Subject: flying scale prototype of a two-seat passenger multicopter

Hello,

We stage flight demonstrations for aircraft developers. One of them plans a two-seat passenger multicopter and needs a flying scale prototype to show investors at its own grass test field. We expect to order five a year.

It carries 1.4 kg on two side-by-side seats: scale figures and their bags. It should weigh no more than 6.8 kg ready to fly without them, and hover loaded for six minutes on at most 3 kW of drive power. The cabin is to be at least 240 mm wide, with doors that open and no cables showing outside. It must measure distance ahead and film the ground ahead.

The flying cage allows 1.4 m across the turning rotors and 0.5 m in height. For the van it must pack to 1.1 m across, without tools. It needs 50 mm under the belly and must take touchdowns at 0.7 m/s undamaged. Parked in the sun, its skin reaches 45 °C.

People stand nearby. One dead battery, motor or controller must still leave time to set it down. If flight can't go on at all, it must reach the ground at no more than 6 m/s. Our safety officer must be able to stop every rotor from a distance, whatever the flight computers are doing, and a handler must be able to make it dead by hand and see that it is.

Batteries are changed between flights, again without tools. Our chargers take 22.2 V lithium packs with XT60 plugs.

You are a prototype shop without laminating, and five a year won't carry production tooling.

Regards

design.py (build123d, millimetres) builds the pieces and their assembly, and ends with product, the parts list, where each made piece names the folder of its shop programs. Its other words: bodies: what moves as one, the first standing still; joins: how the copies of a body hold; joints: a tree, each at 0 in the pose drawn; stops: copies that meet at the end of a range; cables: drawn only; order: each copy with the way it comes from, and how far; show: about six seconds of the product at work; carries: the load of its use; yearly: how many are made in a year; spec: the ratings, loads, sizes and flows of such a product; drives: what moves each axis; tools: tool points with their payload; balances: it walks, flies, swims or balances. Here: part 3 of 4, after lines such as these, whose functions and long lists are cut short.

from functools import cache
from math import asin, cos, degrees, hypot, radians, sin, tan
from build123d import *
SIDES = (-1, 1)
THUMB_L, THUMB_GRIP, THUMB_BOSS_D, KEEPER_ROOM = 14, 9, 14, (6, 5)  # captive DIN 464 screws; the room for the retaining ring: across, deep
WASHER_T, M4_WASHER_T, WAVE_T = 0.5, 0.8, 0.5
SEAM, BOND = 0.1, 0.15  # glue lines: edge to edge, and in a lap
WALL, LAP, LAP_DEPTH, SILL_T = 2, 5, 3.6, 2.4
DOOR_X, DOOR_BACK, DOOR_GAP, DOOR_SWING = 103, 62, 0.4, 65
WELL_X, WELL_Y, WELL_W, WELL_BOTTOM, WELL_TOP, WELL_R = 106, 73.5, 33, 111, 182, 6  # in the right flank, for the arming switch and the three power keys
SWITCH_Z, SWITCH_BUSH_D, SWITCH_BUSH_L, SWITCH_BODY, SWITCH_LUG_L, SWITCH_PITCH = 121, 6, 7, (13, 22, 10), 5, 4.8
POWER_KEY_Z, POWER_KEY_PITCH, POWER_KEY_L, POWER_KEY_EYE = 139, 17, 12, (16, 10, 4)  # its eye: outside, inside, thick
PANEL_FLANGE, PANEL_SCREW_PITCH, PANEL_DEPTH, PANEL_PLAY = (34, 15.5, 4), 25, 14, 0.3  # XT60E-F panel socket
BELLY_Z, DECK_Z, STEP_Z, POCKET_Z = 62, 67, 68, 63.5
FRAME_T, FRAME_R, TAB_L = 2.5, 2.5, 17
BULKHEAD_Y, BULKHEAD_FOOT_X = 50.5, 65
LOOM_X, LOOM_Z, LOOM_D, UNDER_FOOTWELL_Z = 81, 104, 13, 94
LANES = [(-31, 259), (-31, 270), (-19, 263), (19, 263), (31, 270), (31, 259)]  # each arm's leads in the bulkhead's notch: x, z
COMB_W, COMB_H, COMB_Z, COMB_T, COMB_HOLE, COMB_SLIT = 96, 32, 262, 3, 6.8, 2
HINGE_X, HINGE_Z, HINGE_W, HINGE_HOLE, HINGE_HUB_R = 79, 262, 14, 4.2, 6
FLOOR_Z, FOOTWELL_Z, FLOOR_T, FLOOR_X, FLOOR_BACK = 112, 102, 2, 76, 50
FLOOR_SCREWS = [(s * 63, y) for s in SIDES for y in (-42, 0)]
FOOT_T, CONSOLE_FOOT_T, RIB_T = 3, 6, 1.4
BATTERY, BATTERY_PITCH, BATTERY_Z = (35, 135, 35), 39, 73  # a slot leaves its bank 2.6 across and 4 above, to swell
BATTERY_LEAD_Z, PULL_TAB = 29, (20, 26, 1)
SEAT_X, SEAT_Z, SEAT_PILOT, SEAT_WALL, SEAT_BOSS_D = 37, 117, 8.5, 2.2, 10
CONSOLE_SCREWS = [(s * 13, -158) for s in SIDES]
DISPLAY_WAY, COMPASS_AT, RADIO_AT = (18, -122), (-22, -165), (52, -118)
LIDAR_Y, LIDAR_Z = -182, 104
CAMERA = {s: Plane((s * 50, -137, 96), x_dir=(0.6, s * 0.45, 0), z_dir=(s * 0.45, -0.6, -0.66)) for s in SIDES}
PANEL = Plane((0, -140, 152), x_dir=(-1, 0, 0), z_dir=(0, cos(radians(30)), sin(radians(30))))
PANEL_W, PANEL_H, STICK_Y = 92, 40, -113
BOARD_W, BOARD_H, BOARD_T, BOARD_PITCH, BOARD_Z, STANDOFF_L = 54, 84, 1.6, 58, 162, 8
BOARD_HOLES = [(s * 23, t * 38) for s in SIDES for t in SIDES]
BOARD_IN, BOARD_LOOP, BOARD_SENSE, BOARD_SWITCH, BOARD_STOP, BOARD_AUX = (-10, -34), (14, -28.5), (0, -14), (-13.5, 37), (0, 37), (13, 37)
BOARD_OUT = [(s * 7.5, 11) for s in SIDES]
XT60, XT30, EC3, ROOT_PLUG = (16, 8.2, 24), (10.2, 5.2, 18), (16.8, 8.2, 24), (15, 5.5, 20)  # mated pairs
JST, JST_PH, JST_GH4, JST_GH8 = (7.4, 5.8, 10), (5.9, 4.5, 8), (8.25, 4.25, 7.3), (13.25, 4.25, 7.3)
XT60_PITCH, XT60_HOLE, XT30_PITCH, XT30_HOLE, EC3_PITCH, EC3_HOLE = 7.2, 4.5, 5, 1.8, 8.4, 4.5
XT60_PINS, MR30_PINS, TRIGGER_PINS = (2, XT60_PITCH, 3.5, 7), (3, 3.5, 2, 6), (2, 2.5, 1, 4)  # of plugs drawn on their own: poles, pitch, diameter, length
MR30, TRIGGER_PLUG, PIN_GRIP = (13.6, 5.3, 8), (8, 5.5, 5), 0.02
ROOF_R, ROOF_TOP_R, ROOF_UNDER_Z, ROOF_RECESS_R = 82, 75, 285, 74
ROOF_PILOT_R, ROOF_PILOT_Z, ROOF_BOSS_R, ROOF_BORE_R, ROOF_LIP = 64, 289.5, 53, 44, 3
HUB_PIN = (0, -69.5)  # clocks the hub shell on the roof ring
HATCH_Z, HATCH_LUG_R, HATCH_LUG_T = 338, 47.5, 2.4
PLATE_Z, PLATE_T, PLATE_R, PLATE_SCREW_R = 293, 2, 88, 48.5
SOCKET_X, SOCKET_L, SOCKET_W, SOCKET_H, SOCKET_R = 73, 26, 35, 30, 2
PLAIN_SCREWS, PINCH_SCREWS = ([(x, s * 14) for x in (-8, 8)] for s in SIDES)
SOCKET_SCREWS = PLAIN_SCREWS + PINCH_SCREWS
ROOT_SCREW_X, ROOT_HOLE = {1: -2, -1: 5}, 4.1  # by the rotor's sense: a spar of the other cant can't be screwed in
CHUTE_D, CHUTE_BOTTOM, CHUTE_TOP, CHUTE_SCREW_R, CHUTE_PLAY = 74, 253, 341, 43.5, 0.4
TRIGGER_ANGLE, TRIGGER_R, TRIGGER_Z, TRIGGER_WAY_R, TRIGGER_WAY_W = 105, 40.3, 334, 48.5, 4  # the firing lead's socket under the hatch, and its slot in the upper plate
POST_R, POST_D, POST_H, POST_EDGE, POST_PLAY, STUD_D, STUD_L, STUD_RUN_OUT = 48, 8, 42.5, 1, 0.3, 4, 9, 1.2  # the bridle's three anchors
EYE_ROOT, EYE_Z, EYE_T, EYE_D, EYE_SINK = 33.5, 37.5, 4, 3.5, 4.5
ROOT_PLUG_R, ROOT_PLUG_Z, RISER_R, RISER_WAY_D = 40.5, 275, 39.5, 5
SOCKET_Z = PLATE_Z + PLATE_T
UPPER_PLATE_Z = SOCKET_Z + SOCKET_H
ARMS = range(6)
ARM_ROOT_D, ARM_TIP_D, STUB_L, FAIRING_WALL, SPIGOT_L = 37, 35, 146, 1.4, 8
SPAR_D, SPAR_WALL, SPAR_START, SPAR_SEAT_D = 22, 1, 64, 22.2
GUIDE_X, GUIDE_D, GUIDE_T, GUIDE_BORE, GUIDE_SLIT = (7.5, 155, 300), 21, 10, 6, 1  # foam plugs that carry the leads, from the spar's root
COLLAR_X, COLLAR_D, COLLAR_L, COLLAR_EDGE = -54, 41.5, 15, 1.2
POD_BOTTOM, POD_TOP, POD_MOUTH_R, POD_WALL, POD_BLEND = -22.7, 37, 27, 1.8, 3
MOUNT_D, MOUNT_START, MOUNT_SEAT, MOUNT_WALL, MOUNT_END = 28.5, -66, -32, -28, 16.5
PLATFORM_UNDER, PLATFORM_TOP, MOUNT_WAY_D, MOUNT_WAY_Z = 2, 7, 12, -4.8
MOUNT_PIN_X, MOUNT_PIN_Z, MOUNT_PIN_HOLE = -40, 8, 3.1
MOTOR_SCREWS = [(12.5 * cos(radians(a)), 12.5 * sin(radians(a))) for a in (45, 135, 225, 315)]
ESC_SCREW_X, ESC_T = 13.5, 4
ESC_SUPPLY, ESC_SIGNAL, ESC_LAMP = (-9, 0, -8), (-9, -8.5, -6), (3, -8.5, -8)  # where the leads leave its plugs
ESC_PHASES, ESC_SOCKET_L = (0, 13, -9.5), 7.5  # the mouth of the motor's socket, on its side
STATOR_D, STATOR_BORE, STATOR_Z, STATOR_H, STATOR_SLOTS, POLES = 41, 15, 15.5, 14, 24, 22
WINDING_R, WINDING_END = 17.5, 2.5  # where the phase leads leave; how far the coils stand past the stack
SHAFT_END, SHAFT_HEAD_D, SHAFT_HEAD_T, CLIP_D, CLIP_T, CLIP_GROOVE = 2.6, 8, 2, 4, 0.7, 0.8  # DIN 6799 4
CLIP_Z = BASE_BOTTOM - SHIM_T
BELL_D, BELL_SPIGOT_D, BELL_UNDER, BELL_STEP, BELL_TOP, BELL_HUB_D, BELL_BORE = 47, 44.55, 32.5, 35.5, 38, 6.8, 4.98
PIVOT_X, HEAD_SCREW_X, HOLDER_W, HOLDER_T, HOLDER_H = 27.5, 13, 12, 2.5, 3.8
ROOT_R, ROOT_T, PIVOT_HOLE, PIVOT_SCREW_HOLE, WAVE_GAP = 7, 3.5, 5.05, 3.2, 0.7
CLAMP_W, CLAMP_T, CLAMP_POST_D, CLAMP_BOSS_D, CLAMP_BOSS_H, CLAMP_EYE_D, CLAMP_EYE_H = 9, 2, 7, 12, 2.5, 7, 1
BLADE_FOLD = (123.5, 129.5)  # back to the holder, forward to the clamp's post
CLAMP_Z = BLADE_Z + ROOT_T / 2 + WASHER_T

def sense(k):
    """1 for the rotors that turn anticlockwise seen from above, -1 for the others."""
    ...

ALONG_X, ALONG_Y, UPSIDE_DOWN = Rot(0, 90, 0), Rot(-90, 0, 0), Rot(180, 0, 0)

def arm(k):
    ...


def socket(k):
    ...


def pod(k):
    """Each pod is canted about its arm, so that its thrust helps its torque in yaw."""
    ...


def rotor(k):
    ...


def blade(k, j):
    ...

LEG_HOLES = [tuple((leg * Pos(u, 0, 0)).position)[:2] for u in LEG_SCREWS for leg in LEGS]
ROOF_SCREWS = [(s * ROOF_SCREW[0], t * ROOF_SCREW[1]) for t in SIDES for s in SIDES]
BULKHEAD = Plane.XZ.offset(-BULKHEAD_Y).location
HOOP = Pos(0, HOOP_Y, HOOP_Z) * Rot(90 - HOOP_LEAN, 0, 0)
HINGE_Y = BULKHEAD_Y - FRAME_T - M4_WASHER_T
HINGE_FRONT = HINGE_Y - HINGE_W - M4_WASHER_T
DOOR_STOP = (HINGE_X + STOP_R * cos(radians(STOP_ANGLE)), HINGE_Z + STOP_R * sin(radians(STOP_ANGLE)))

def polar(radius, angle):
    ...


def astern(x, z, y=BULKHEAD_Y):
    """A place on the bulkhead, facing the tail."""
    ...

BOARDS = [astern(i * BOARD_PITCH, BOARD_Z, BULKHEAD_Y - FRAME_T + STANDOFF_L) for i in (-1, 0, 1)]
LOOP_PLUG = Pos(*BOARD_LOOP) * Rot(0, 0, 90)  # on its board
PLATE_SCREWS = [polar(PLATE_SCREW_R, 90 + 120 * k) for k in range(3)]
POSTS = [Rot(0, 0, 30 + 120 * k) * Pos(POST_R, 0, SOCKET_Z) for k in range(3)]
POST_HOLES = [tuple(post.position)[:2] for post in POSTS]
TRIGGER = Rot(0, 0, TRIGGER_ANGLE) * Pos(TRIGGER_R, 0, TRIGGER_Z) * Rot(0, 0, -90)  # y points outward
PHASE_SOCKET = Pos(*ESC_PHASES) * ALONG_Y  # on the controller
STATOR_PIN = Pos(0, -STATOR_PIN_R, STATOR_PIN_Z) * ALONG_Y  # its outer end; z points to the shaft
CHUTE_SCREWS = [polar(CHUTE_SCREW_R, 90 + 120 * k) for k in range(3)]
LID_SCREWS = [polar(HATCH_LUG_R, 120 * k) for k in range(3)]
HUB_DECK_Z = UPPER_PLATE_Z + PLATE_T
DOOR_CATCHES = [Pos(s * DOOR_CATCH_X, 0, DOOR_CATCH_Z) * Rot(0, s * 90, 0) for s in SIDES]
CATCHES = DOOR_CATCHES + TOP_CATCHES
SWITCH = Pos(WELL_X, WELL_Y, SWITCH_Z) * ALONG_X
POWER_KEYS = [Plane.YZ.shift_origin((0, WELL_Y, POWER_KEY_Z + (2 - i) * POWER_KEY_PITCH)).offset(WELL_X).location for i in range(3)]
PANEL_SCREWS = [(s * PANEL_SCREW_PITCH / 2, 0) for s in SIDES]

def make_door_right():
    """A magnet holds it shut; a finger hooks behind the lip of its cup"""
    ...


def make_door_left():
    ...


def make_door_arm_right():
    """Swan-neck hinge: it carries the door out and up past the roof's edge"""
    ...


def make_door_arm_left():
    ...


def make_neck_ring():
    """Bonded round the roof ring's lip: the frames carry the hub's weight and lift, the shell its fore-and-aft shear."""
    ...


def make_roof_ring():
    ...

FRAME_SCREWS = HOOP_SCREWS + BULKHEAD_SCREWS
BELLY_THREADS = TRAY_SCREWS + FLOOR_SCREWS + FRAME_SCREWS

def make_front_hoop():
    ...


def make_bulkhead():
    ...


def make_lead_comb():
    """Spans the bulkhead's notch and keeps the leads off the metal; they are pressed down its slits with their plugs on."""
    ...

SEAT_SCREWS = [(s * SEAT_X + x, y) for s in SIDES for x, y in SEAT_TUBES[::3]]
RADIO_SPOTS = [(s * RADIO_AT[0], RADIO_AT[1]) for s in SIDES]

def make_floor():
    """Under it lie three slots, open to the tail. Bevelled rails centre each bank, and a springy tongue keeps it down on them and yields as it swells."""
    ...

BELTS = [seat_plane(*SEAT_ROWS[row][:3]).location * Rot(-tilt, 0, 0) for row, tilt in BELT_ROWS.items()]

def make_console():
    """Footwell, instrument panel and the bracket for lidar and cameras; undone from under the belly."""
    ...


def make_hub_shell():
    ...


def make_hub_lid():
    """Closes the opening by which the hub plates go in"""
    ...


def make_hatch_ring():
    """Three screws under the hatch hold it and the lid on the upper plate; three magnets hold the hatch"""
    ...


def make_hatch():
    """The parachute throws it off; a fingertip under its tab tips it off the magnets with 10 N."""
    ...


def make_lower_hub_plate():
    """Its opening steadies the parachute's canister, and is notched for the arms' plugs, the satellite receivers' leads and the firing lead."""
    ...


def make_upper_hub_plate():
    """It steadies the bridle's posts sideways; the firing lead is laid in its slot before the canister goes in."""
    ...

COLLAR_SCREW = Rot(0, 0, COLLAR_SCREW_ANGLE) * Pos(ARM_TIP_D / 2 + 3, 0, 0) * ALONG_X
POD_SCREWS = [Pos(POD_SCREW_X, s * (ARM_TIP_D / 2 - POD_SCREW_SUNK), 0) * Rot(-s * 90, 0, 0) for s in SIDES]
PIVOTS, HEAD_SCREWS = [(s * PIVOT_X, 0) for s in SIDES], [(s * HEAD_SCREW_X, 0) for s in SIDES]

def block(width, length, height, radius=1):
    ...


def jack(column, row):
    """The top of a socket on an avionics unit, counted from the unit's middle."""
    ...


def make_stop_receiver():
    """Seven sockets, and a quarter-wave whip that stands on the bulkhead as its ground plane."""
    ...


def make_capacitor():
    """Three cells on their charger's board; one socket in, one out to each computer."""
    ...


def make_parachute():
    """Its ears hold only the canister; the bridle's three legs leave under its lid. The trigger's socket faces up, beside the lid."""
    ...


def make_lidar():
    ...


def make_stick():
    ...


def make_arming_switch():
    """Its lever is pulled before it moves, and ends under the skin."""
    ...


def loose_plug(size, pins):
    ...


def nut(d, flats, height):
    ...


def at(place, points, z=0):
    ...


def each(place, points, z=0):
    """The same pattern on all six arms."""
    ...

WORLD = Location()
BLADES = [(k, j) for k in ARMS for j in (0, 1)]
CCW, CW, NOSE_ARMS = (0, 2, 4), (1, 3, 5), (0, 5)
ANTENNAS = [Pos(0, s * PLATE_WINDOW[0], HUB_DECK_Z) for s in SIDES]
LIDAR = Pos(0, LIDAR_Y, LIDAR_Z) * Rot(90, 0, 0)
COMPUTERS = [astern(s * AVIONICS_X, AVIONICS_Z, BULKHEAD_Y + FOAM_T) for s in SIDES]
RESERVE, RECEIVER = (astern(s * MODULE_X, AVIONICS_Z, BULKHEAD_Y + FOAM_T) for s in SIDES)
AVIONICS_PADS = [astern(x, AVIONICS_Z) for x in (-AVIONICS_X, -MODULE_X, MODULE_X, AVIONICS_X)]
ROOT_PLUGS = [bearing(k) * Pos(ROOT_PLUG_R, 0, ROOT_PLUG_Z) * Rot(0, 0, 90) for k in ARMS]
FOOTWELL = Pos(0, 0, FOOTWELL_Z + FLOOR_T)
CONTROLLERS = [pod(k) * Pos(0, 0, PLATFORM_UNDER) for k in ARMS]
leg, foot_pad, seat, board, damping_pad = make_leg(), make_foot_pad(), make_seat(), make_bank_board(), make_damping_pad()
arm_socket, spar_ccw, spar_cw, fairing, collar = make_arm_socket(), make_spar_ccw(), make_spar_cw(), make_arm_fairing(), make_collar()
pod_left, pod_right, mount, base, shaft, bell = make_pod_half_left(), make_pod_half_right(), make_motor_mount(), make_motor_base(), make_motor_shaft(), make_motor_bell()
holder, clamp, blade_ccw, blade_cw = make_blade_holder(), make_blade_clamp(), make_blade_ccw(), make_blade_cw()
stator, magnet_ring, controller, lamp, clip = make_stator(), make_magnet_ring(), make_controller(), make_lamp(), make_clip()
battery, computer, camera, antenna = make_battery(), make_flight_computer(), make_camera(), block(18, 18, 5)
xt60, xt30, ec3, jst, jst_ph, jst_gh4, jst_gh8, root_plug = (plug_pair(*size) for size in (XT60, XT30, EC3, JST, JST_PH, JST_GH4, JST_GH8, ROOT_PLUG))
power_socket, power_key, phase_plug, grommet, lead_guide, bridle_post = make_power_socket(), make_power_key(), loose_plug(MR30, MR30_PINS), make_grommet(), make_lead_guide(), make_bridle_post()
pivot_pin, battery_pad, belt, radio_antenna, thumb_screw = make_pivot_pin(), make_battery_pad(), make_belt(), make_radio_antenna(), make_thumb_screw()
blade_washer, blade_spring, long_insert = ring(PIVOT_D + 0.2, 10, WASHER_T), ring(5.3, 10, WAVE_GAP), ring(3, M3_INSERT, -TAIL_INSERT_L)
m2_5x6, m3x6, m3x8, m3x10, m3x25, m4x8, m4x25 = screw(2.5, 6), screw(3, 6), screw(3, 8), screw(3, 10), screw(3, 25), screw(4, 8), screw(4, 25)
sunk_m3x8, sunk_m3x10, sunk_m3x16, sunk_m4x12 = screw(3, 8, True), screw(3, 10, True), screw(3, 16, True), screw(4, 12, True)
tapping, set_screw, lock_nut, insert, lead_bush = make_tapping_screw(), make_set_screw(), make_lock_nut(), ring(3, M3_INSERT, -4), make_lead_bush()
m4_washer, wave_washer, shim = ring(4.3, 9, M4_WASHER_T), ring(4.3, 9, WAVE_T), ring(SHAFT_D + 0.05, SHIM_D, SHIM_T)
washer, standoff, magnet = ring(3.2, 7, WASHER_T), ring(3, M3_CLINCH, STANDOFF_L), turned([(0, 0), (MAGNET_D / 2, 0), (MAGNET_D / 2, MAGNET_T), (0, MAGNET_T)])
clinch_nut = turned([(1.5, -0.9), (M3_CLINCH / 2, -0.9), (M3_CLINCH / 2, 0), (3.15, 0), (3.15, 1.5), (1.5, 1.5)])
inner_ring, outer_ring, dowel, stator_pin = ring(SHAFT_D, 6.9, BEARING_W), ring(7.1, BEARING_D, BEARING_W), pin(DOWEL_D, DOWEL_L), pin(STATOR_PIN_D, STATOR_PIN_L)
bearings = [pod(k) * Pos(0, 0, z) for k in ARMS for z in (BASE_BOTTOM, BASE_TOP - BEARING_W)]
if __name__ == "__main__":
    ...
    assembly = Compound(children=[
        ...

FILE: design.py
        Location() * make_door_left(),  # Door left-1
        Location() * make_door_right(),  # Door right-1
        Location() * make_door_arm_left(),  # Door arm left-1
        Location() * make_door_arm_right(),  # Door arm right-1
        *[astern(s * HINGE_X, HINGE_Z) * m4x25 for s in SIDES],  # Hinge screw
        *[astern(s * HINGE_X, HINGE_Z, y) * m4_washer for s in SIDES for y in (HINGE_Y, HINGE_FRONT)],  # Hinge washer
        *[astern(s * HINGE_X, HINGE_Z, HINGE_FRONT - WAVE_T) * wave_washer for s in SIDES],  # Hinge spring
        *[astern(s * HINGE_X, HINGE_Z, HINGE_FRONT - WAVE_T) * UPSIDE_DOWN * lock_nut for s in SIDES],  # Hinge nut
        *[astern(s * DOOR_STOP[0], DOOR_STOP[1]) * UPSIDE_DOWN * standoff for s in SIDES],  # Door stop
        HOOP * make_front_hoop(),  # Front hoop-1
        BULKHEAD * make_bulkhead(),  # Bulkhead-1
        *[astern(s * LOOM_X, LOOM_Z) * grommet for s in SIDES],  # Grommet
        BULKHEAD * Pos(0, 0, -COMB_T) * make_lead_comb(),  # Lead comb-1
        *[place * washer for place in at(WORLD, FRAME_SCREWS, DECK_Z + FRAME_T)],  # Frame washer
        *[place * m3x8 for place in at(WORLD, FRAME_SCREWS, DECK_Z + FRAME_T + WASHER_T)],  # Frame screw
        *[place * UPSIDE_DOWN * clinch_nut for place in at(WORLD, ROOF_SCREWS, ROOF_UNDER_Z - FRAME_T)],  # Clinch nut
        Location() * make_floor(),  # Floor-1
        *[place * m3x8 for place in at(WORLD, FLOOR_SCREWS, DECK_Z + FOOT_T)],  # Floor screw
        *[Pos(s * SEAT_X, 0, SEAT_Z) * seat for s in SIDES],  # Seat
        *[place * UPSIDE_DOWN * tapping for place in at(WORLD, SEAT_SCREWS, SEAT_Z - FLOOR_T)],  # Seat screw
        *[Pos(s * SEAT_X, 0, SEAT_Z) * place * belt for s in SIDES for place in BELTS],  # Seat belt
        Location() * make_console(),  # Console-1
        *[place * UPSIDE_DOWN * insert for place in at(WORLD, CONSOLE_SCREWS, DECK_Z)],  # Console insert
        *[place * UPSIDE_DOWN * sunk_m3x10 for place in at(WORLD, CONSOLE_SCREWS, BELLY_Z)],  # Console screw
        PANEL.location * block(62, 34, 4, 2),  # Display-1
        SWITCH * make_arming_switch(),  # Arming switch-1
        SWITCH * nut(SWITCH_BUSH_D, 10, 3),  # Switch nut-1
        *[place * power_socket for place in POWER_KEYS],  # Power socket
        *[spot * m2_5x6 for place in POWER_KEYS for spot in at(place, PANEL_SCREWS)],  # Power socket screw
        *[place * power_key for place in POWER_KEYS],  # Power key
        FOOTWELL * Pos(0, STICK_Y) * make_stick(),  # Control stick-1
        FOOTWELL * Pos(*COMPASS_AT) * block(16, 16, 5, 2),  # Compass-1
        *[place * radio_antenna for place in at(FOOTWELL, RADIO_SPOTS)],  # Radio antenna
        LIDAR * make_lidar(),  # Lidar-1
        *[CAMERA[s].location * camera for s in SIDES],  # Camera
        *[spot * standoff for place in BOARDS for spot in at(place, BOARD_HOLES, -STANDOFF_L)],  # Board standoff
        *[place * board for place in BOARDS],  # Bank board
        *[spot * m3x6 for place in BOARDS for spot in at(place, BOARD_HOLES, BOARD_T)],  # Board screw
        *[place * Pos(*BOARD_IN, BOARD_T) * xt60 for place in BOARDS],  # Battery plug
        *[spot * xt30 for place in BOARDS for spot in at(place, BOARD_OUT, BOARD_T)],  # Motor plug
        *[place * Pos(0, 0, BOARD_T) * LOOP_PLUG * ec3 for place in BOARDS],  # Loop plug
        *[place * Pos(*BOARD_SENSE, BOARD_T) * jst_ph for place in BOARDS],  # Thermistor plug
        *[place * Pos(*BOARD_SWITCH, BOARD_T) * jst_gh4 for place in BOARDS],  # Switch plug
        *[place * Pos(*BOARD_AUX, BOARD_T) * jst for place in BOARDS],  # Signal plug
        *[place * Pos(*BOARD_STOP, BOARD_T) * jst_gh8 for place in BOARDS],  # Stop plug
        *[place * damping_pad for place in AVIONICS_PADS],  # Damping pad
        *[place * computer for place in COMPUTERS],  # Flight computer
        RESERVE * make_capacitor(),  # Reserve capacitor-1
        RECEIVER * make_stop_receiver(),  # Stop receiver-1
        Location() * make_neck_ring(),  # Neck ring-1
        Location() * make_roof_ring(),  # Roof ring-1
        *[place * m3x10 for place in at(WORLD, ROOF_SCREWS, ROOF_PILOT_Z)],  # Roof screw
        Pos(*HUB_PIN, ROOF_UNDER_Z) * dowel,  # Hub pin-1
        Location() * make_hub_shell(),  # Hub shell-1
        Location() * make_hub_lid(),  # Hub lid-1
        Location() * make_hatch_ring(),  # Hatch ring-1
        *[place * m3x6 for place in at(WORLD, LID_SCREWS, HUB_DECK_Z + HATCH_LUG_T)],  # Lid screw
        Location() * make_hatch(),  # Hatch-1
        Pos(0, 0, PLATE_Z) * make_lower_hub_plate(),  # Lower hub plate-1
        Pos(0, 0, UPPER_PLATE_Z) * make_upper_hub_plate(),  # Upper hub plate-1
        *[place * UPSIDE_DOWN * clinch_nut for place in at(WORLD, CHUTE_SCREWS + LID_SCREWS, UPPER_PLATE_Z)],  # Plate nut
        *[place * m3x8 for place in at(WORLD, PLATE_SCREWS, SOCKET_Z)],  # Plate screw
        *[place * bridle_post for place in POSTS],  # Bridle post
        *[socket(k) * arm_socket for k in ARMS],  # Arm socket
        *[place * UPSIDE_DOWN * m3x8 for place in each(socket, SOCKET_SCREWS, -PLATE_T)],  # Lower socket screw
        *[place * m3x8 for place in each(socket, PLAIN_SCREWS, SOCKET_H + PLATE_T)],  # Upper socket screw
        *[place * m3x25 for place in each(socket, PINCH_SCREWS, SOCKET_H + PLATE_T)],  # Pinch screw
        *[socket(k) * Pos(ROOT_SCREW_X[sense(k)], 0, SOCKET_H + PLATE_T) * m4x8 for k in ARMS],  # Root screw
        *[place * root_plug for place in ROOT_PLUGS],  # Root plug
        Location() * make_parachute(),  # Parachute-1
        *[place * m3x6 for place in at(WORLD, CHUTE_SCREWS, HUB_DECK_Z + 2)],  # Parachute screw
        TRIGGER * loose_plug(TRIGGER_PLUG, TRIGGER_PINS),  # Trigger plug-1
        *[place * antenna for place in ANTENNAS],  # Satellite antenna
        *[arm(k) * Pos(SPAR_START, 0, 0) * spar_ccw for k in CCW],  # Spar CCW
        *[arm(k) * Pos(SPAR_START, 0, 0) * spar_cw for k in CW],  # Spar CW
        *[arm(k) * Pos(SPAR_START + x, 0, 0) * ALONG_X * lead_guide for k in ARMS for x in GUIDE_X],  # Lead guide
        *[arm(k) * Pos(STUB_L + SEAM, 0, 0) * ALONG_X * fairing for k in ARMS],  # Arm fairing
        *[pod(k) * Pos(COLLAR_X, 0, 0) * ALONG_X * collar for k in ARMS],  # Collar
        *[pod(k) * Pos(COLLAR_X, 0, 0) * ALONG_X * COLLAR_SCREW * set_screw for k in ARMS],  # Collar screw
        *[pod(k) * pod_left for k in ARMS],  # Pod half left
        *[pod(k) * pod_right for k in ARMS],  # Pod half right
        pod(0) * Pos(0, 0, POD_BOTTOM) * lamp,  # Green lamp-1
        *[pod(k) * Pos(0, 0, POD_BOTTOM) * lamp for k in ARMS[1:]],  # White lamp
        *[pod(k) * mount for k in ARMS],  # Motor mount
        *[pod(k) * Pos(MOUNT_PIN_X, 0, MOUNT_PIN_Z) * dowel for k in ARMS],  # Mount pin
        *[pod(k) * place * sunk_m3x8 for k in ARMS for place in POD_SCREWS],  # Pod screw
        *[pod(k) * Pos(MOUNT_WALL, 0, MOUNT_WAY_Z) * ALONG_X * lead_bush for k in ARMS],  # Lead bush
        *[place * controller for place in CONTROLLERS],  # Motor controller
        *[place * PHASE_SOCKET * phase_plug for place in CONTROLLERS],  # Phase plug
        *[place * UPSIDE_DOWN * m3x8 for place in each(pod, [(s * ESC_SCREW_X, 0) for s in SIDES], PLATFORM_UNDER - ESC_T)],  # Controller screw
        *[pod(k) * base for k in ARMS],  # Motor base
        *[place * UPSIDE_DOWN * sunk_m3x10 for place in each(pod, MOTOR_SCREWS, PLATFORM_UNDER)],  # Motor screw
        *[pod(k) * stator for k in ARMS],  # Stator
        *[pod(k) * STATOR_PIN * stator_pin for k in ARMS],  # Stator pin
        *[place * outer_ring for place in bearings],  # Bearing outer ring
        *[place * inner_ring for place in bearings],  # Bearing inner ring
        *[rotor(k) * shaft for k in ARMS],  # Motor shaft
        *[rotor(k) * Pos(0, 0, CLIP_Z) * shim for k in ARMS],  # Shaft shim
        *[rotor(k) * Pos(0, 0, CLIP_Z - CLIP_T) * clip for k in ARMS],  # Shaft clip
        *[rotor(k) * bell for k in ARMS],  # Motor bell
        *[rotor(k) * magnet_ring for k in ARMS],  # Magnet ring
        *[rotor(k) * Pos(0, 0, BELL_TOP) * holder for k in ARMS],  # Blade holder
        *[rotor(k) * Pos(0, 0, CLAMP_Z) * clamp for k in NOSE_ARMS],  # Red blade clamp
        *[rotor(k) * Pos(0, 0, CLAMP_Z) * clamp for k in ARMS[1:5]],  # Black blade clamp
        *[place * sunk_m3x16 for place in each(rotor, HEAD_SCREWS, CLAMP_Z + CLAMP_T)],  # Head screw
        *[place * pivot_pin for place in each(rotor, PIVOTS[::-1], BELL_TOP)],  # Pivot pin
        *[place * m3x6 for place in each(rotor, PIVOTS[::-1], CLAMP_Z + CLAMP_T + CLAMP_EYE_H)],  # Pivot screw
        *[place * blade_spring for place in each(rotor, PIVOTS[::-1], BELL_TOP + HOLDER_H)],  # Blade spring
        *[blade(k, j) * Pos(0, 0, -ROOT_T / 2 - WASHER_T) * blade_washer for k, j in BLADES],  # Lower blade washer
        *[blade(k, j) * Pos(0, 0, ROOT_T / 2) * blade_washer for k, j in BLADES],  # Upper blade washer
        *[blade(k, j) * blade_ccw for k, j in BLADES if k in CCW],  # Blade CCW
        *[blade(k, j) * blade_cw for k, j in BLADES if k in CW],  # Blade CW
    ])


# ---------------------------------------------------------------- the product

def made(folder, material, finish, threads=()):
    return {"folder": folder, "material": material, "finish": finish, **({"threads": list(threads)} if threads else {})}


def tapped(d, pitch, start, end):
    return {"male": False, "d": d, "pitch": pitch, "from": list(start), "to": list(end)}


def threaded(d, pitch, start, end):
    return {"male": True, "d": d, "pitch": pitch, "from": [0, 0, start], "to": [0, 0, end]}


def unit(name, finish, grams, material="ABS"):
    return {"bought": name, "finish": finish, "material": material, "grams": grams}


def standard(name, finish="stainless steel"):
    return {"bought": name, "finish": finish}


ALU, SHEET, NYLON = "aluminium 6061-T6", "aluminium 5052-H32", "PA12"
WHITE, SILVER, RED, DARK = "#f4f4f4 paint", "#c4c6c9 paint", "#b5171e paint", "#303236 plastic"
ANODISED_RED, ANODISED_BLACK = "#b5171e anodised", "#161616 anodised"
MOTOR = "frameless brushless motor 41 x 14, 24 slots 22 poles, 400 rpm/V, 22.2 V 500 W"

PIECES = {
    "Belly plate": made("belly_plate", ALU, "aluminium", [tapped(3, 0.5, (x, y, DECK_Z), (x, y, BELLY_Z)) for x, y in BELLY_THREADS] + [tapped(4, 0.7, (x, y, DECK_Z), (x, y, BELLY_Z)) for x, y in LEG_HOLES]),
    "Leg": made("leg", ALU, "aluminium"),
    "Foot pad": made("foot_pad", "rubber", "black rubber"),
    "Battery tray": made("battery_tray", SHEET, "aluminium"),
    "Tray liner": made("tray_liner", "foam", DARK),
    "Battery pad": made("battery_pad", "foam", DARK),
    "Battery gate": made("battery_gate", NYLON, DARK),
    "Tub": made("tub", NYLON, WHITE),
    "Tail hatch": made("tail_hatch", NYLON, WHITE),
    "Chin": made("chin", NYLON, RED),
    "Chin window": made("chin_window", "acrylic", "#0c0c0d plastic"),
    "Screen": made("screen", "acrylic", "#0c0c0d plastic"),
    "Screen surround": made("screen_surround", NYLON, SILVER),
    "Tail shell": made("tail_shell", NYLON, WHITE),
    "Door left": made("door_left", NYLON, WHITE),
    "Door right": made("door_right", NYLON, WHITE),
    "Door arm left": made("door_arm_left", NYLON, DARK),
    "Door arm right": made("door_arm_right", NYLON, DARK),
    "Front hoop": made("front_hoop", SHEET, "aluminium"),
    "Bulkhead": made("bulkhead", SHEET, "aluminium"),
    "Lead comb": made("lead_comb", "rubber", "black rubber"),
    "Floor": made("floor", NYLON, DARK),
    "Seat": made("seat", NYLON, "#6e1418 plastic"),
    "Console": made("console", NYLON, DARK),
    "Bank board": made("bank_board", "FR4", "green plastic"),
    "Damping pad": made("damping_pad", "foam", DARK),
    "Neck ring": made("neck_ring", NYLON, SILVER),
    "Roof ring": made("roof_ring", ALU, ANODISED_RED, [tapped(d, pitch, (x, y, PLATE_Z), (x, y, ROOF_UNDER_Z)) for spots, d, pitch in ((PLATE_SCREWS, 3, 0.5), (POST_HOLES, STUD_D, 0.7)) for x, y in spots]),
    "Hub shell": made("hub_shell", NYLON, WHITE),
    "Hub lid": made("hub_lid", NYLON, WHITE),
    "Hatch ring": made("hatch_ring", NYLON, SILVER),
    "Hatch": made("hatch", NYLON, RED),
    "Lower hub plate": made("lower_hub_plate", ALU, "aluminium"),
    "Upper hub plate": made("upper_hub_plate", ALU, "aluminium"),
    "Bridle post": made("bridle_post", "stainless steel 303", "stainless steel", [threaded(STUD_D, 0.7, -STUD_L, -STUD_RUN_OUT)]),
    "Lead guide": made("lead_guide", "foam", DARK),
    "Arm socket": made("arm_socket", ALU, ANODISED_RED),
    "Spar CCW": made("spar_ccw", ALU, ANODISED_BLACK),
    "Spar CW": made("spar_cw", ALU, ANODISED_BLACK),
    "Arm fairing": made("arm_fairing", NYLON, WHITE),
    "Collar": made("collar", ALU, ANODISED_RED),
    "Pod half left": made("pod_half_left", NYLON, WHITE),
    "Pod half right": made("pod_half_right", NYLON, WHITE),
    "Motor mount": made("motor_mount", ALU, "aluminium"),
    "Motor base": made("motor_base", ALU, "aluminium"),
    "Motor shaft": made("motor_shaft", "stainless steel 420", "stainless steel"),
    "Motor bell": made("motor_bell", ALU, ANODISED_BLACK),
    "Blade holder": made("blade_holder", ALU, ANODISED_BLACK),
    "Pivot pin": made("pivot_pin", "stainless steel 303", "stainless steel"),
    "Red blade clamp": made("blade_clamp", ALU, ANODISED_RED),
    "Black blade clamp": made("blade_clamp", ALU, ANODISED_BLACK),
    "Blade CCW": unit("folding propeller blade 15 x 5.2 inch, anticlockwise, 5 mm pivot, carbon-filled nylon", "#3c3a3b plastic", 9, "PA6-GF30"),
    "Blade CW": unit("folding propeller blade 15 x 5.2 inch, clockwise, 5 mm pivot, carbon-filled nylon", "#3c3a3b plastic", 9, "PA6-GF30"),
    "Stator": unit(MOTOR, "copper", 92, "copper"),
    "Magnet ring": unit(MOTOR, "blackened steel", 42, "mild steel S235"),
    "Motor controller": unit("brushless motor controller 35 V 40 A, field-oriented, CAN, plugged, with current and temperature sensing", "#1d3f8f plastic", 14),
    "Green lamp": unit("LED position lamp 8 mm, green, 5 V 0.3 W", "#5d9a5d plastic", 1, "PC"),
    "White lamp": unit("LED position lamp 8 mm, white, 5 V 0.3 W", "#c9c9c6 plastic", 1, "PC"),
    "Battery bank": unit("lithium polymer battery pack 22.2 V 2600 mAh 25C, with protection circuit, thermistor and pull tab", "#23336e plastic", 390),
    "Battery plug": unit("XT60 connector pair 60 A", "#e0b818 plastic", 7, "PA6"),
    "Motor plug": unit("XT30 connector pair 30 A", "#e0b818 plastic", 3, "PA6"),
    "Phase plug": unit("MR30 plug, 3 poles, 30 A", "#e0b818 plastic", 2, "PA6"),
    "Loop plug": unit("EC3 connector pair 60 A", "#2455b8 plastic", 6, "PA6"),
    "Power socket": {**unit("XT60E-F panel socket 60 A", "#e0b818 plastic", 6, "PA6"), "threads": [tapped(2.5, 0.45, (x, y, -WALL), (x, y, -WALL - PANEL_FLANGE[2])) for x, y in PANEL_SCREWS]},
    "Power key": unit("XT60 bridging plug 60 A with pull eye", "#b5171e plastic", 6, "PA6"),
    "Power socket screw": standard("ISO7380 M2.5x6"),
    "Trigger plug": unit("right-angle squib plug, 2 poles, latching", "#e0b818 plastic", 1, "PA6"),
    "Root plug": unit("XT30(2+2) connector pair 30 A, with two signal poles", "black plastic", 4, "PA6"),
    "Stop plug": unit("JST GH connector pair, 8 poles, latching, 1 A", "white plastic", 0.6, "PA6"),
    "Switch plug": unit("JST GH connector pair, 4 poles, latching, 1 A", "white plastic", 0.4, "PA6"),
    "Thermistor plug": unit("JST PH connector pair, 2 poles, 2 A", "white plastic", 0.4, "PA6"),
    "Signal plug": unit("JST XH connector pair, 2 poles, 3 A", "white plastic", 1, "PA6"),
    "Flight computer": unit("flight computer with inertial sensors, barometer, radio link and current-limited 5 V outlets, two inputs 7 to 36 V, 1.5 W", "#8d9096 plastic", 30),
    "Reserve capacitor": unit("supercapacitor module 8 V 10 F with charger, 36 V in, two fused outputs", "#27603a plastic", 32),
    "Stop receiver": unit("flight termination receiver with fall sensor, three bistable run contacts with read-back inputs, a monitored firing output, and its own 3.7 V cell with protection and thermistor", "#b5171e plastic", 28),
    "Radio antenna": unit("whip antenna 2.4 GHz on a stick-on foot", "black plastic", 4),
    "Compass": unit("three-axis compass module, 5 V 0.05 W", "black plastic", 3),
    "Satellite antenna": unit("GNSS receiver with patch antenna 18 x 18, 5 V 0.2 W", "#cdbb9a plastic", 6),
    "Parachute": unit("ballistic parachute canister, 1.8 m canopy, 9 kg at 5 m/s, three-leg bridle of 2 mm cord for 4 kN a leg, electric trigger", "#2a2a2c plastic", 290),
    "Lidar": unit("lidar range finder 8 m, 5 V 0.4 W", "black plastic", 5),
    "Camera": unit("camera module 14 x 14, 5 V 0.5 W", "black plastic", 4),
    "Display": unit("display 2.4 inch, 5 V 0.4 W", "#10202e plastic", 14),
    "Control stick": unit("miniature force-sensing joystick, 5 V", "black plastic", 8),
    "Grommet": unit("cable grommet for a 13 mm hole in 2.5 mm sheet", "black rubber", 0.5, "rubber"),
    "Lead bush": unit("slit cable bush for a 12 mm hole, bore 10", "black rubber", 0.2, "rubber"),
    "Seat belt": unit("hook-and-loop strap 12 x 250", "black plastic", 2, "fabric"),
    "Shaft shim": unit("shim ring 5 x 7 x 0.3", "stainless steel", 0.05, "stainless spring steel 301"),
    "Arming switch": {**unit("miniature toggle switch, four changeover poles, locking lever, 28 V 3 A", "stainless steel", 11), "threads": [threaded(SWITCH_BUSH_D, 0.75, -WALL, SWITCH_BUSH_L - WALL)]},
    "Switch nut": standard("ISO4035 M6x0.75"),
    **{name: {**unit("captive knurled thumb screw M3x14", "stainless steel", 3, "stainless steel 303"), "threads": [threaded(3, 0.5, -THUMB_L, 0)]} for name in ("Gate screw", "Tail screw")},
    "Bearing outer ring": standard("BEARING 685"),
    "Bearing inner ring": standard("BEARING 685"),
    "Shaft clip": standard("DIN6799 4"),
    **{name: standard("ISO2338 3x6") for name in ("Hub pin", "Mount pin")},
    "Stator pin": standard("ISO2338 2x4"),
    "Root screw": standard("ISO7380 M4x8"),
    "Pinch screw": standard("ISO7380 M3x25"),
    "Tail insert": standard("INSERT M3x5", "brass"),
    "Blade spring": unit("wave spring washer 5.3 x 10, free height 1.5, 15 N at 0.7", "stainless steel", 0.1, "stainless spring steel 301"),
    "Console insert": standard("INSERT M3x4", "brass"),
    "Frame washer": standard("ISO7089 M3"),
    "Hinge washer": standard("NYLON M4", "black plastic"),
    "Hinge spring": standard("DIN137 M4"),
    "Hinge nut": standard("ISO10511 M4"),
    "Leg screw": standard("ISO10642 M4x12"),
    "Pod screw": standard("ISO10642 M3x8"),
    "Collar screw": standard("ISO4026 M2.5x3"),
    "Seat screw": standard("TAPPING 2.9x9.5"),
    "Roof screw": standard("ISO7380 M3x10"),
    "Hinge screw": standard("ISO7380 M4x25"),
    "Head screw": standard("ISO10642 M3x16", "blackened steel"),

    "Pivot screw": standard("ISO7380 M3x6", "blackened steel"),
    **{name: standard("STANDOFF M3x8") for name in ("Door stop", "Board standoff")},
    **{name: unit("nylon shim washer 5.2 x 10 x 0.5", "black plastic", 0.03, "PA6") for name in ("Lower blade washer", "Upper blade washer")},
    **{name: standard("MAGNET 6x3") for name in ("Fixed magnet", "Cover magnet")},
    **{name: standard("CLINCH M3") for name in ("Clinch nut", "Plate nut", "Gate nut")},
    **{name: standard("ISO10642 M3x10") for name in ("Motor screw", "Console screw")},
    **{name: standard("ISO7380 M3x6") for name in ("Tray screw", "Board screw", "Parachute screw", "Lid screw")},
    **{name: standard("ISO7380 M3x8") for name in ("Frame screw", "Floor screw", "Plate screw", "Lower socket screw", "Upper socket screw", "Controller screw")},
}

UP, DOWN, AFT, AHEAD, OUT, IN = (0, 0, 1), (0, 0, -1), (0, 1, 0), (0, -1, 0), (1, 0, 0), (-1, 0, 0)
HAND = {-1: "left", 1: "right"}


def spot(place, point=(0, 0, 0)):
    return [round(v, 3) for v in (place * Pos(*point)).position]


def way(place, direction):
    return [round(v, 5) for v in ((place * Pos(*direction)).position - place.position).normalized()]


def copies(name, count, k=0):
    """The k-th set of count copies of a piece."""
    return [f"{name}-{k * count + i + 1}" for i in range(count)]


def one(name, k):
    return f"{name}-{k + 1}"


def spar_name(k):
    return one("Spar CCW" if k in CCW else "Spar CW", k // 2)


def blade_name(k, j):
    return one("Blade CCW" if k in CCW else "Blade CW", k // 2 * 2 + j)


def clamp_name(k):
    return one("Red blade clamp", NOSE_ARMS.index(k)) if k in NOSE_ARMS else f"Black blade clamp-{k}"


def lamp_name(k):
    return f"White lamp-{k}" if k else "Green lamp-1"


def board_plugs(i):
    return [*(one(n, i) for n in ("Battery plug", "Loop plug", "Thermistor plug", "Signal plug", "Stop plug", "Switch plug")), *copies("Motor plug", 2, i)]


def fold(k):
    back, forward = BLADE_FOLD
    return sorted((-sense(k) * back, sense(k) * forward))


BODIES = {
    "airframe": ["Belly plate-1"],
    **{f"rotor {k + 1}": [*(one(n, k) for n in ("Motor shaft", "Shaft shim", "Shaft clip", "Motor bell", "Magnet ring", "Blade holder")), clamp_name(k),
                          *(c for n in ("Bearing inner ring", "Head screw", "Pivot pin", "Pivot screw", "Blade spring", "Lower blade washer", "Upper blade washer") for c in copies(n, 2, k))] for k in ARMS},
    **{f"blade {k + 1}{'ab'[j]}": [blade_name(k, j)] for k, j in BLADES},
    **{f"door {hand}": [f"Door {hand}-1", f"Door arm {hand}-1", one("Cover magnet", i)] for i, hand in enumerate(HAND.values())},
}

JOINTS = [
    *({"name": f"rotor {k + 1}", "type": "hinge", "on": "airframe", "moves": f"rotor {k + 1}", "at": spot(pod(k), (0, 0, STATOR_Z)), "axis": way(pod(k), (0, 0, sense(k)))} for k in ARMS),
    *({"name": f"fold {k + 1}{'ab'[j]}", "type": "hinge", "on": f"rotor {k + 1}", "moves": f"blade {k + 1}{'ab'[j]}", "at": spot(blade(k, j)), "axis": way(pod(k), UP), "range": fold(k),
       "holds_by": [one("Upper blade washer", 2 * k + j), blade_name(k, j)]} for k, j in BLADES),
    *({"name": f"door {HAND[s]}", "type": "hinge", "on": "airframe", "moves": f"door {HAND[s]}", "at": [s * HINGE_X, HINGE_Y - HINGE_W / 2, HINGE_Z], "axis": [0, -s, 0], "range": [0, DOOR_SWING],
       "holds_by": [one("Hinge washer", 2 * i), f"Door arm {HAND[s]}-1"]} for i, s in enumerate(SIDES)),
]

STOPS = [
    *({"joint": f"fold {k + 1}{'ab'[j]}", "at": sense(k) * angle, "between": [blade_name(k, j), other]} for k, j in BLADES for angle, other in ((-BLADE_FOLD[0], one("Blade holder", k)), (BLADE_FOLD[1], clamp_name(k)))),
    *({"joint": f"door {HAND[s]}", "at": DOOR_SWING, "between": [f"Door arm {HAND[s]}-1", one("Door stop", i)]} for i, s in enumerate(SIDES)),
    *({"joint": f"door {hand}", "at": 0, "between": [one("Cover magnet", i), one("Fixed magnet", i)]} for i, hand in enumerate(HAND.values())),
]

# Shells: epoxy. Panes: polyurethane. Motor mounts on their spars, stators and magnet rings: retaining compound.
# The pod's snaps only keep its seam shut and let go on 60 degree ramps; its screws and collar hold it
AVIONICS = ["Flight computer-1", "Reserve capacitor-1", "Stop receiver-1", "Flight computer-2"]
MAGNET_HOMES = [*(("Tub-1", f"Door {hand}-1") for hand in HAND.values()), *[("Hatch ring-1", "Hatch-1")] * 3]
JOINS = [
    *([f"{a}-1", f"{b}-1", "glue"] for a, b in (
        ("Tray liner", "Battery tray"), ("Tub", "Belly plate"), ("Chin", "Belly plate"), ("Chin", "Tub"), ("Chin window", "Chin"), ("Screen", "Screen surround"), ("Screen", "Tail shell"),
        ("Chin window", "Screen surround"), ("Screen", "Chin window"), ("Neck ring", "Screen"), ("Neck ring", "Screen surround"), ("Screen surround", "Chin"), ("Screen surround", "Tub"), ("Tail shell", "Tub"),
        ("Tail shell", "Screen surround"), ("Neck ring", "Tail shell"), ("Door left", "Door arm left"), ("Door right", "Door arm right"), ("Display", "Console"), ("Control stick", "Console"), ("Lidar", "Console"), ("Compass", "Console"),
        ("Roof ring", "Neck ring"), ("Hub shell", "Roof ring"), ("Hatch ring", "Hub lid"), ("Lead comb", "Bulkhead"))),
    *([one("Foot pad", i), one("Leg", i), "glue"] for i in range(4)),
    *([one(magnet, i), home, "glue"] for i, homes in enumerate(MAGNET_HOMES) for magnet, home in zip(("Fixed magnet", "Cover magnet"), homes)),
    *([one("Fixed magnet", i), one("Cover magnet", i), "magnet"] for i, place in enumerate(CATCHES) if place not in DOOR_CATCHES),
    *([c, "Console-1", "press"] for c in copies("Console insert", 2)),
    *([c, "Tub-1", "press"] for c in copies("Tail insert", 2)),
    ["Hub pin-1", "Roof ring-1", "press"],
    ["Trigger plug-1", "Parachute-1", "press"],
    *([one("Power key", i), one("Power socket", i), "press"] for i in range(3)),
    *([one(a, k), one(b, k), "press"] for k in ARMS for a, b in (("Phase plug", "Motor controller"), ("Stator pin", "Motor base"))),
    *([c, spar_name(k), "press"] for k in ARMS for c in copies("Lead guide", len(GUIDE_X), k)),
    *([c, one("Seat", i), "tie"] for i in range(2) for c in copies("Seat belt", 2, i)),
    *([c, "Upper hub plate-1", "press"] for c in copies("Plate nut", 6)),
    *([c, "Console-1", "glue"] for c in copies("Camera", 2) + copies("Radio antenna", 2)),
    *([c, "Lower hub plate-1", "glue"] for c in copies("Root plug", 6)),
    *([c, "Upper hub plate-1", "glue"] for c in copies("Satellite antenna", 2)),
    *([one("Damping pad", i), other, "glue"] for i, c in enumerate(AVIONICS) for other in (c, "Bulkhead-1")),
    *([c, "Floor-1", "glue"] for c in copies("Battery pad", 3)),
    *([c, "Bulkhead-1", "press"] for c in copies("Board standoff", 12) + copies("Door stop", 2) + copies("Clinch nut", 2, 1) + copies("Gate nut", 2)),
    *([c, "Bulkhead-1", "snap"] for c in copies("Grommet", 2)),
    *([c, "Front hoop-1", "press"] for c in copies("Clinch nut", 2)),
    *([c, one("Bank board", i), "solder"] for i in range(3) for c in board_plugs(i)),
    *([spar_name(k), one(n, k), how] for k in ARMS for n, how in (("Arm socket", "clamp"), ("Motor mount", "glue"))),
    *([one(a, k), one(b, k), "glue"] for k in ARMS for a, b in (("Stator", "Motor base"), ("Magnet ring", "Motor bell"))),
    *([one("Pod half right", k), one("Pod half left", k), "snap"] for k in ARMS),
    *([one(n, k), one("Motor mount", k), "press"] for k in ARMS for n in ("Lead bush", "Mount pin")),
    *([c, one("Blade holder", k), "press"] for k in ARMS for c in copies("Pivot pin", 2, k)),
    *([one("Arm fairing", k), "Hub shell-1", "glue"] for k in ARMS),
    *([lamp_name(k), one("Pod half left", k), "glue"] for k in ARMS),
    *([one("Motor shaft", k), c, "press"] for k in ARMS for c in (one("Motor bell", k), *copies("Bearing inner ring", 2, k))),
    *([c, one("Motor base", k), "press"] for k in ARMS for c in copies("Bearing outer ring", 2, k)),
    *([one("Shaft clip", k), one("Motor shaft", k), "snap"] for k in ARMS),
]


def cable(d, colour, *stations):
    """Stations are (place, point, direction); every cable lies on the airframe."""
    return {"d": d, "finish": f"{colour} rubber", "through": [["airframe", spot(place, p), way(place, v)] for place, p, v in stations]}


def hop(d, colour, start, end, lift, rise=0):
    """A lead from one socket on the bulkhead to another; its middle stands off by lift, and above them by rise."""
    here, there = Vector(spot(*start)), Vector(spot(*end))
    along = Vector(there.X - here.X, 0, there.Z - here.Z)
    middle = (here + there) / 2
    ends = [middle + along * v / 2 - along.normalized() * v * HOP_R for v in SIDES] if along.length > 3 * HOP_R else [middle]
    return cable(d, colour, (*start, UP), *((WORLD, (p.X, BULKHEAD_Y + lift, p.Z + rise), tuple(along)) for p in ends), (*end, DOWN))


def computer_jack(s, n, row):
    """The n-th socket from inboard."""
    return COMPUTERS[s > 0], jack(s * (1.5 - n), row)


def board_plug(i, where, size, shift=0):
    return BOARDS[i], (where[0] + shift, where[1], BOARD_T + size[2])


def to_root(k, lane, across):
    """Through the comb, and round the parachute to the underside of the arm's plug."""
    s, (x, z) = (1 if k > 2 else -1), LANES[k]
    rounds = [(WORLD, (s * a + lane[0], b, c + lane[1]), (s * u, -1, w)) for a, b, c, u, w in ROUND_CHUTE[min(k, 5 - k)]]
    return [*((WORLD, (x + lane[0], y, z + lane[1]), AHEAD) for y in (BULKHEAD_Y + 12, BULKHEAD_Y)), *rounds, (ROOT_PLUGS[k], (across, 0, 0), UP)]


def power_lead(k, pole):
    board, plug = board_plug(k % 3, BOARD_OUT[k < 3], XT30, pole * XT30_PITCH / 2)
    rise = (LANES[k][0] - pole * 1.6, BULKHEAD_Y + 46, LANES[k][1] - 28)
    return cable(3, POLE[pole], (board, plug, UP), (board, (plug[0], plug[1] + 18, plug[2] + 21), AFT), (WORLD, rise, UP), *to_root(k, (-pole * 1.6, 0), pole * ROOT_PITCH))


def signal_lead(k):
    computer, (x, y, z) = computer_jack(1 if k > 2 else -1, 3 - min(k, 5 - k), 1)
    return cable(1.8, "orange", (computer, (x, y, z), UP), (computer, (x, y + 9, z + 9), AFT), *to_root(k, (0, 2.2), 0))


def arm_lead(k, pole):
    """From the arm's plug, through the guides in the middle of the spar to the controller; pole 0 is the signal lead."""
    guide = (pole * 1.5, -0.5) if pole else (0, 1.9)
    bush = (pole * 1.7, MOUNT_WAY_Z - 1.3) if pole else (-1, MOUNT_WAY_Z + 1.6)
    end = (ESC_SUPPLY[0], pole * XT30_PITCH / 2, ESC_SUPPLY[2]) if pole else ESC_SIGNAL
    return cable(3 if pole else 1.8, POLE[pole], (ROOT_PLUGS[k], (pole * ROOT_PITCH, 0, ROOT_PLUG[2]), UP), *((arm(k), (SPAR_START + x, *guide), OUT) for x in (-8, GUIDE_X[-1] + GUIDE_T)),
                 *((pod(k), (x, *bush), OUT) for x in (MOUNT_SEAT - 4, MOUNT_WALL + 2)), (CONTROLLERS[k], end, OUT))


def phase_lead(k, n, colour):
    """From under the winding, in a free loop through the pod's belly, to the plug at the controller's side."""
    x, turn = n * MR30_PINS[1], CONTROLLERS[k] * Pos(0, ESC_PHASES[1] + MR30[2], ESC_PHASES[2] + PHASE_BEND)
    return cable(3, colour, (pod(k) * Pos(x, WINDING_R, STATOR_Z - WINDING_END) * Rot(-PHASE_DIP, 0, 0), (0, 0, 0), AFT), *((turn * Rot(-a, 0, 0), (x, 0, PHASE_BEND), AFT) for a in (PHASE_DIP, 90, 180)))


def battery_lead(i, pole):
    board, plug = board_plug(i, BOARD_IN, XT60, pole * XT60_PITCH / 2)
    x, z = (i - 1) * BATTERY_PITCH - pole * XT60_PITCH / 2, BATTERY_Z + BATTERY_LEAD_Z
    turn = (x + spot(board, plug)[0]) / 2, BULKHEAD_Y + 45, z + 13
    return cable(4, POLE[pole], *((WORLD, (x, y, z), AFT) for y in (BULKHEAD_Y, BULKHEAD_Y + 31)), (WORLD, turn, (turn[0] - x, 0, 10)), (board, plug, DOWN))


def thermistor_lead(i):
    x, z = (i - 1) * BATTERY_PITCH - 10, BATTERY_Z + BATTERY_LEAD_Z
    board, plug = board_plug(i, BOARD_SENSE, JST_PH)
    return cable(1.5, "white", *((WORLD, (x, y, z), AFT) for y in (BULKHEAD_Y, BULKHEAD_Y + 10)), *((board, (2 * (1 - i) + 3, v, 16), AFT) for v in (BOARD_IN[1] - 4, BOARD_SENSE[1] - 8)), (board, plug, DOWN))


def key_lead(i, end):
    """A bank's plus, out to its power key (end -1) and back to its board (end 1)."""
    start = BOARDS[i] * LOOP_PLUG, (end * EC3_PITCH / 2, 0, BOARD_T + EC3[2])
    x, y, z = spot(*start)
    (reach, rise, slope), lane = KEY_TURNS[i], KEY_LANES[i]
    turn = WORLD, (x + reach - end, y + 14 + (1 - end) * (i < 2), z + rise), (1, 0, slope)
    return cable(4, "red", (*start, UP), turn, *((WORLD, (u, WELL_Y - end * XT60_PITCH / 2 + v, w), OUT) for u, v, w in lane), (POWER_KEYS[i], (-end * XT60_PITCH / 2, 0, -WALL - PANEL_DEPTH), UP))


def switch_lead(n, end):
    """From the n-th pole of the arming switch, up the flank and across above the boards."""
    lug, (x, y, z) = (0, (1.5 - n) * SWITCH_PITCH, -WALL - SWITCH_BODY[2] - SWITCH_LUG_L), spot(*end)
    lane = SWITCH_LANE[1] - 2 * n
    across = [(WORLD, (u, lane, SWITCH_LANE[2]), IN) for u in (SWITCH_LANE[0] - 12, x + 20) if x < SWITCH_LANE[0] - 40]
    return cable(1.8, "yellow", (SWITCH, lug, DOWN), *((WORLD, (SWITCH_LANE[0] + u, lane, w), UP) for u, w in ((-3, POWER_KEY_Z + 4), (7, SWITCH_LANE[2] - 20))), *across, (*end, DOWN))


def bridle_leg(post):
    """From under the canister's lid, through a post's eye and back: a spliced loop."""
    lid = [(CHUTE_D / 2 - POST_R - 0.5, s * 7, CHUTE_TOP - 4 - SOCKET_Z) for s in SIDES]
    return {**cable(2, "white", (post, lid[0], (1, 0, -0.4)), (post, (0, 0, EYE_Z), AFT), (post, lid[1], (-1, 0, 0.4))), "finish": "fabric"}


def loom(s, n, *start):
    """The n-th lead on that side: under the footwell, beside the battery bay and through the bulkhead's grommet to its computer."""
    x, (computer, end) = s * (LOOM_X - 3 + 2 * n), computer_jack(s, n, -1)
    return cable(1.8, "grey", *start, (WORLD, (s * (HOOP_WAY[0] + 2 * n), *HOOP_WAY[1:]), (s * 0.4, 1, 0.2)), *((WORLD, (x, y, LOOM_Z), AFT) for y in (-50, BULKHEAD_Y + 12)),
                 (WORLD, (x, BULKHEAD_Y + 54, LOOM_Z + 40), UP), (computer, (end[0], end[1] - 16, end[2] + 20), AFT), (computer, end, DOWN))


def under_footwell(x, y, toward):
    """Down through a hole in the footwell, and away under it."""
    return (FOOTWELL, (x, y, 0), DOWN), (WORLD, tuple(Vector(x, y, UNDER_FOOTWELL_Z) + Vector(toward).normalized() * 9), toward)


def comb_middle(start, x, z):
    place, (u, v, w) = start
    return (place, (u, v, w), UP), (place, (u, v + 9, w + 9), AFT), *((WORLD, (x, BULKHEAD_Y + y, COMB_Z + z), AHEAD) for y in (8, 0))


def satellite_lead(s):
    under_chute = [(WORLD, (-4, y, CHUTE_BOTTOM - 5), AHEAD) for y in (30, -30)] + [(WORLD, (1, -RISER_R, CHUTE_BOTTOM + 4), UP)] if s < 0 else []
    return cable(1.5, "grey", *comb_middle(computer_jack(s, 0, 1), s * 1.6, s), *under_chute, *((WORLD, (1, s * RISER_R, z), UP) for z in (ROOT_PLUG_Z, SOCKET_Z)),
                 (WORLD, (POST_D, s * POST_R, SOCKET_Z + 15), (0, s, 0.6)), (ANTENNAS[s > 0], (0, 0, 0), UP))


def firing_lead():
    """Up the aft notch, with slack between the plates, and through the upper one's slot to its plug under the hatch."""
    slot = polar(TRIGGER_WAY_R, TRIGGER_ANGLE)
    return cable(1.5, "yellow", *comb_middle((RECEIVER, jack(0, 1)), -1, 1.2), *((WORLD, (-1, RISER_R, z), UP) for z in (ROOT_PLUG_Z, SOCKET_Z)), (WORLD, (*polar(TRIGGER_WAY_R + 4, TRIGGER_ANGLE + 3), SOCKET_Z + 19), UP),
                 (WORLD, (*slot, HUB_DECK_Z + 4), UP), (TRIGGER, (0, TRIGGER_PLUG[1] / 2, TRIGGER_PLUG[2] / 2), AHEAD))


POLE = {1: "red", 0: "orange", -1: "black"}
HOP_R, ROOT_PITCH, HOOP_WAY = 12, 4.5, (61, -97, 98)
ROUND_CHUTE = [[(48, 0, 258, 0, 0), (34, -29, 261, -1.2, 0.4)], [(39, 22, 265, 0.2, -0.1)], []]  # nose, side and rear arms: x, y, z, outward and upward slope
PHASE_BEND, PHASE_DIP, SWITCH_LANE = 9.2, 22, (81, 97, 206)
KEY_TURNS, KEY_LANES = [(10, 11, 1), (10, 10, 0.7), (13, 4, 0.2)], [[(-15, 8, 163), (58, 0, 163)], [(50, 0, 156)], []]  # by board: the first bend's reach, rise and slope; then x, stand-off, z

# Rails: three separate banks of 22.2 V, 25.2 V when full, 45 A peak each (XT60, 4 mm leads), with only their minus in common, so none can charge or hide another.
#   Each passes its board's 60 A fuse and its own power key in the right flank (EC3, XT60, 4 mm leads); with the key pulled, the board's feeds are dead whatever else has failed.
#   Board 1 feeds rotors 1 and 4, board 2 rotors 2 and 5, board 3 rotors 3 and 6, each through its own 30 A fuse and solid-state contactor (XT30, 3 mm leads,
#   22.5 A peak), and a second plug at the arm's root. A lost bank stops two opposite rotors; the other four lift 95 N against 87 N, briefly: the craft is set down at once, or its parachute is fired.
# Each controller drives its stator by three phase leads (MR30), senses rotor angle from them, brakes electrically, reports its current, and feeds its pod's lamp with 5 V.
# Avionics: each computer has its own converter and 1 A fused feed, from boards 1 and 3; board 2 charges the reserve capacitor, which backs both.
# One CAN bus runs through both computers' sockets and the orange leads, so either commands all six controllers. Computer 1 feeds and reads stick
#   and compass, computer 2 display and lidar, and each a camera, a satellite receiver and its radio's antenna, all on current-limited outlets.
# Stop: a board's contactors conduct only while its run loop is closed, through its own pole of the arming switch and its own contact in the stop receiver, in series,
#   each on a yellow lead of its own with doubled cores. A plug that is out or a lead that is cut stops that board. The receiver has its own cell and radio channel,
#   and its contacts keep their state if it fails. It reads back both motor feeds, the bank's voltage and its thermistor (white lead), reports them to the operator
#   and the computers, and closes only when all six feeds are dead and all three banks are over 24 V and under 45 C.
# The stop receiver alone fires the parachute, after it has opened the loops and read the feeds falling: by radio, on its own fall sensor, or when either computer asks;
#   they keep its cell charged. It watches the firing lead's continuity. The switch's fourth pole powers it; at OFF the parachute's trigger is dead.
CABLES = [
    *(battery_lead(i, pole) for i in range(3) for pole in SIDES),
    *(key_lead(i, end) for i in range(3) for end in SIDES),
    *(thermistor_lead(i) for i in range(3)),
    *(power_lead(k, pole) for k in ARMS for pole in SIDES),
    *(signal_lead(k) for k in ARMS),
    *(arm_lead(k, pole) for k in ARMS for pole in POLE),
    *(phase_lead(k, n, colour) for k in ARMS for n, colour in ((-1, "blue"), (0, "yellow"), (1, "red"))),
    *(cable(1.2, "white", (CONTROLLERS[k], ESC_LAMP, DOWN), (pod(k), (1, -3, POD_BOTTOM + POD_WALL + 2), DOWN)) for k in ARMS),
    *(hop(1.8, "red", board_plug(i, BOARD_AUX, JST), end, 26) for i, end in enumerate((computer_jack(-1, 3, 0), (RESERVE, jack(0, -1)), computer_jack(1, 3, 0)))),
    *(hop(1.5, "red", (RESERVE, jack(-s, -1)), computer_jack(s, 2, 0), 32, -3) for s in SIDES),
    hop(1.5, "orange", *(computer_jack(s, 0, 0) for s in SIDES), 28, 6),
    *(hop(1.8, "yellow", (RECEIVER, jack(1 - i, -1)), board_plug(i, BOARD_STOP, JST_GH8), 25, -2) for i in range(3)),
    *(hop(1.5, "grey", (RECEIVER, jack(-s, 1)), computer_jack(s, 1, 0), 25, 2) for s in SIDES),
    *(switch_lead(n, end) for n, end in enumerate(((RECEIVER, jack(-1, 0)), *(board_plug(i, BOARD_SWITCH, JST_GH4) for i in range(3))))),
    firing_lead(),
    *(bridle_leg(post) for post in POSTS),
    *(satellite_lead(s) for s in SIDES),
    loom(-1, 0, *under_footwell(0, STICK_Y, (-1, 0.2, 0))),
    loom(-1, 1, *under_footwell(*COMPASS_AT, (-0.2, 1, 0)), (WORLD, (-36, -116, UNDER_FOOTWELL_Z + 3), (-1, 1, 0))),
    loom(1, 0, (PANEL.location, (-DISPLAY_WAY[0], -17, 2), AHEAD), *under_footwell(*DISPLAY_WAY, (1, 0.4, 0))),
    loom(1, 1, (LIDAR, (17.5, -5, 4.5), OUT), (WORLD, (28, LIDAR_Y + 8, UNDER_FOOTWELL_Z + 4), AFT), (WORLD, (36, -116, UNDER_FOOTWELL_Z + 3), (1, 1, 0))),
    *(loom(s, 2, *under_footwell(*RADIO_SPOTS[s > 0], (s * 0.6, 1, 0))) for s in SIDES),
    *(loom(s, 3, (CAMERA[s].location, (s * 7, 0, 2), (s, 0, 0))) for s in SIDES),
]


def put(names, direction=UP, travel=40, place=WORLD):
    return {"put": [names] if isinstance(names, str) else list(names), "from": way(place, direction), "travel": travel}


def aside(name, steps, direction, travel, place=WORLD):
    """Builds a group on the bench and brings it in."""
    return [{"group": name, "steps": [{"put": [steps[0]]}, *steps[1:]]}, put(f"@{name}", direction, travel, place)]


def arm_steps(k):
    """A hollow anvil through the empty lower seat backs the upper inner ring as the shaft goes in; the lower bearing follows, pressed on both rings, with the base held by its flange and the shaft's head backed."""
    here, lower, upper = pod(k), *([f"Bearing {r} ring-{2 * k + i}" for r in ("outer", "inner")] for i in (1, 2))
    bell = aside(f"bell {k + 1}", [one("Motor bell", k), put(one("Magnet ring", k), DOWN, 20, here), put(one("Motor shaft", k), UP, 45, here)], UP, 45, here)
    motor = aside(f"motor {k + 1}", [one("Motor base", k), put(one("Stator pin", k), AHEAD, 15, here), put(upper, UP, 12, here), put(one("Stator", k), UP, 25, here), *bell,
                                     put(lower, DOWN, 12, here), put(one("Shaft shim", k), DOWN, 10, here), put(one("Shaft clip", k), IN, 25, rotor(k))], UP, 20, here)
    return aside(f"arm {k + 1}", [
        one("Motor mount", k), put(one("Lead bush", k), OUT, 8, here), *motor, put(copies("Motor screw", 4, k), DOWN, 25, here), put(one("Motor controller", k), DOWN, 25, here), put(copies("Controller screw", 2, k), DOWN, 25, here),
        put(one("Phase plug", k), AFT, 10, here), put(spar_name(k), IN, 40, here), put(one("Mount pin", k), UP, 10, here), put(copies("Lead guide", len(GUIDE_X), k), IN, 320, here),
        put(one("Collar", k), IN, 360, here), put(one("Arm fairing", k), IN, 360, here)], OUT, 100, arm(k))


def pod_steps(k):
    here = pod(k)
    steps = [put(one("Pod half left", k), AFT, 50, here), put(lamp_name(k), AHEAD, 30, here), put(one("Pod half right", k), AHEAD, 50, here),
             *(put(one("Pod screw", 2 * k + i), UP, 15, here * place) for i, place in enumerate(POD_SCREWS))]
    parked = {one("Collar", k): [round(COLLAR_L * v, 3) for v in way(here, IN)]}
    return [*({**step, "aside": parked} for step in steps), put(one("Collar screw", k), UP, 10, here * ALONG_X * COLLAR_SCREW)]
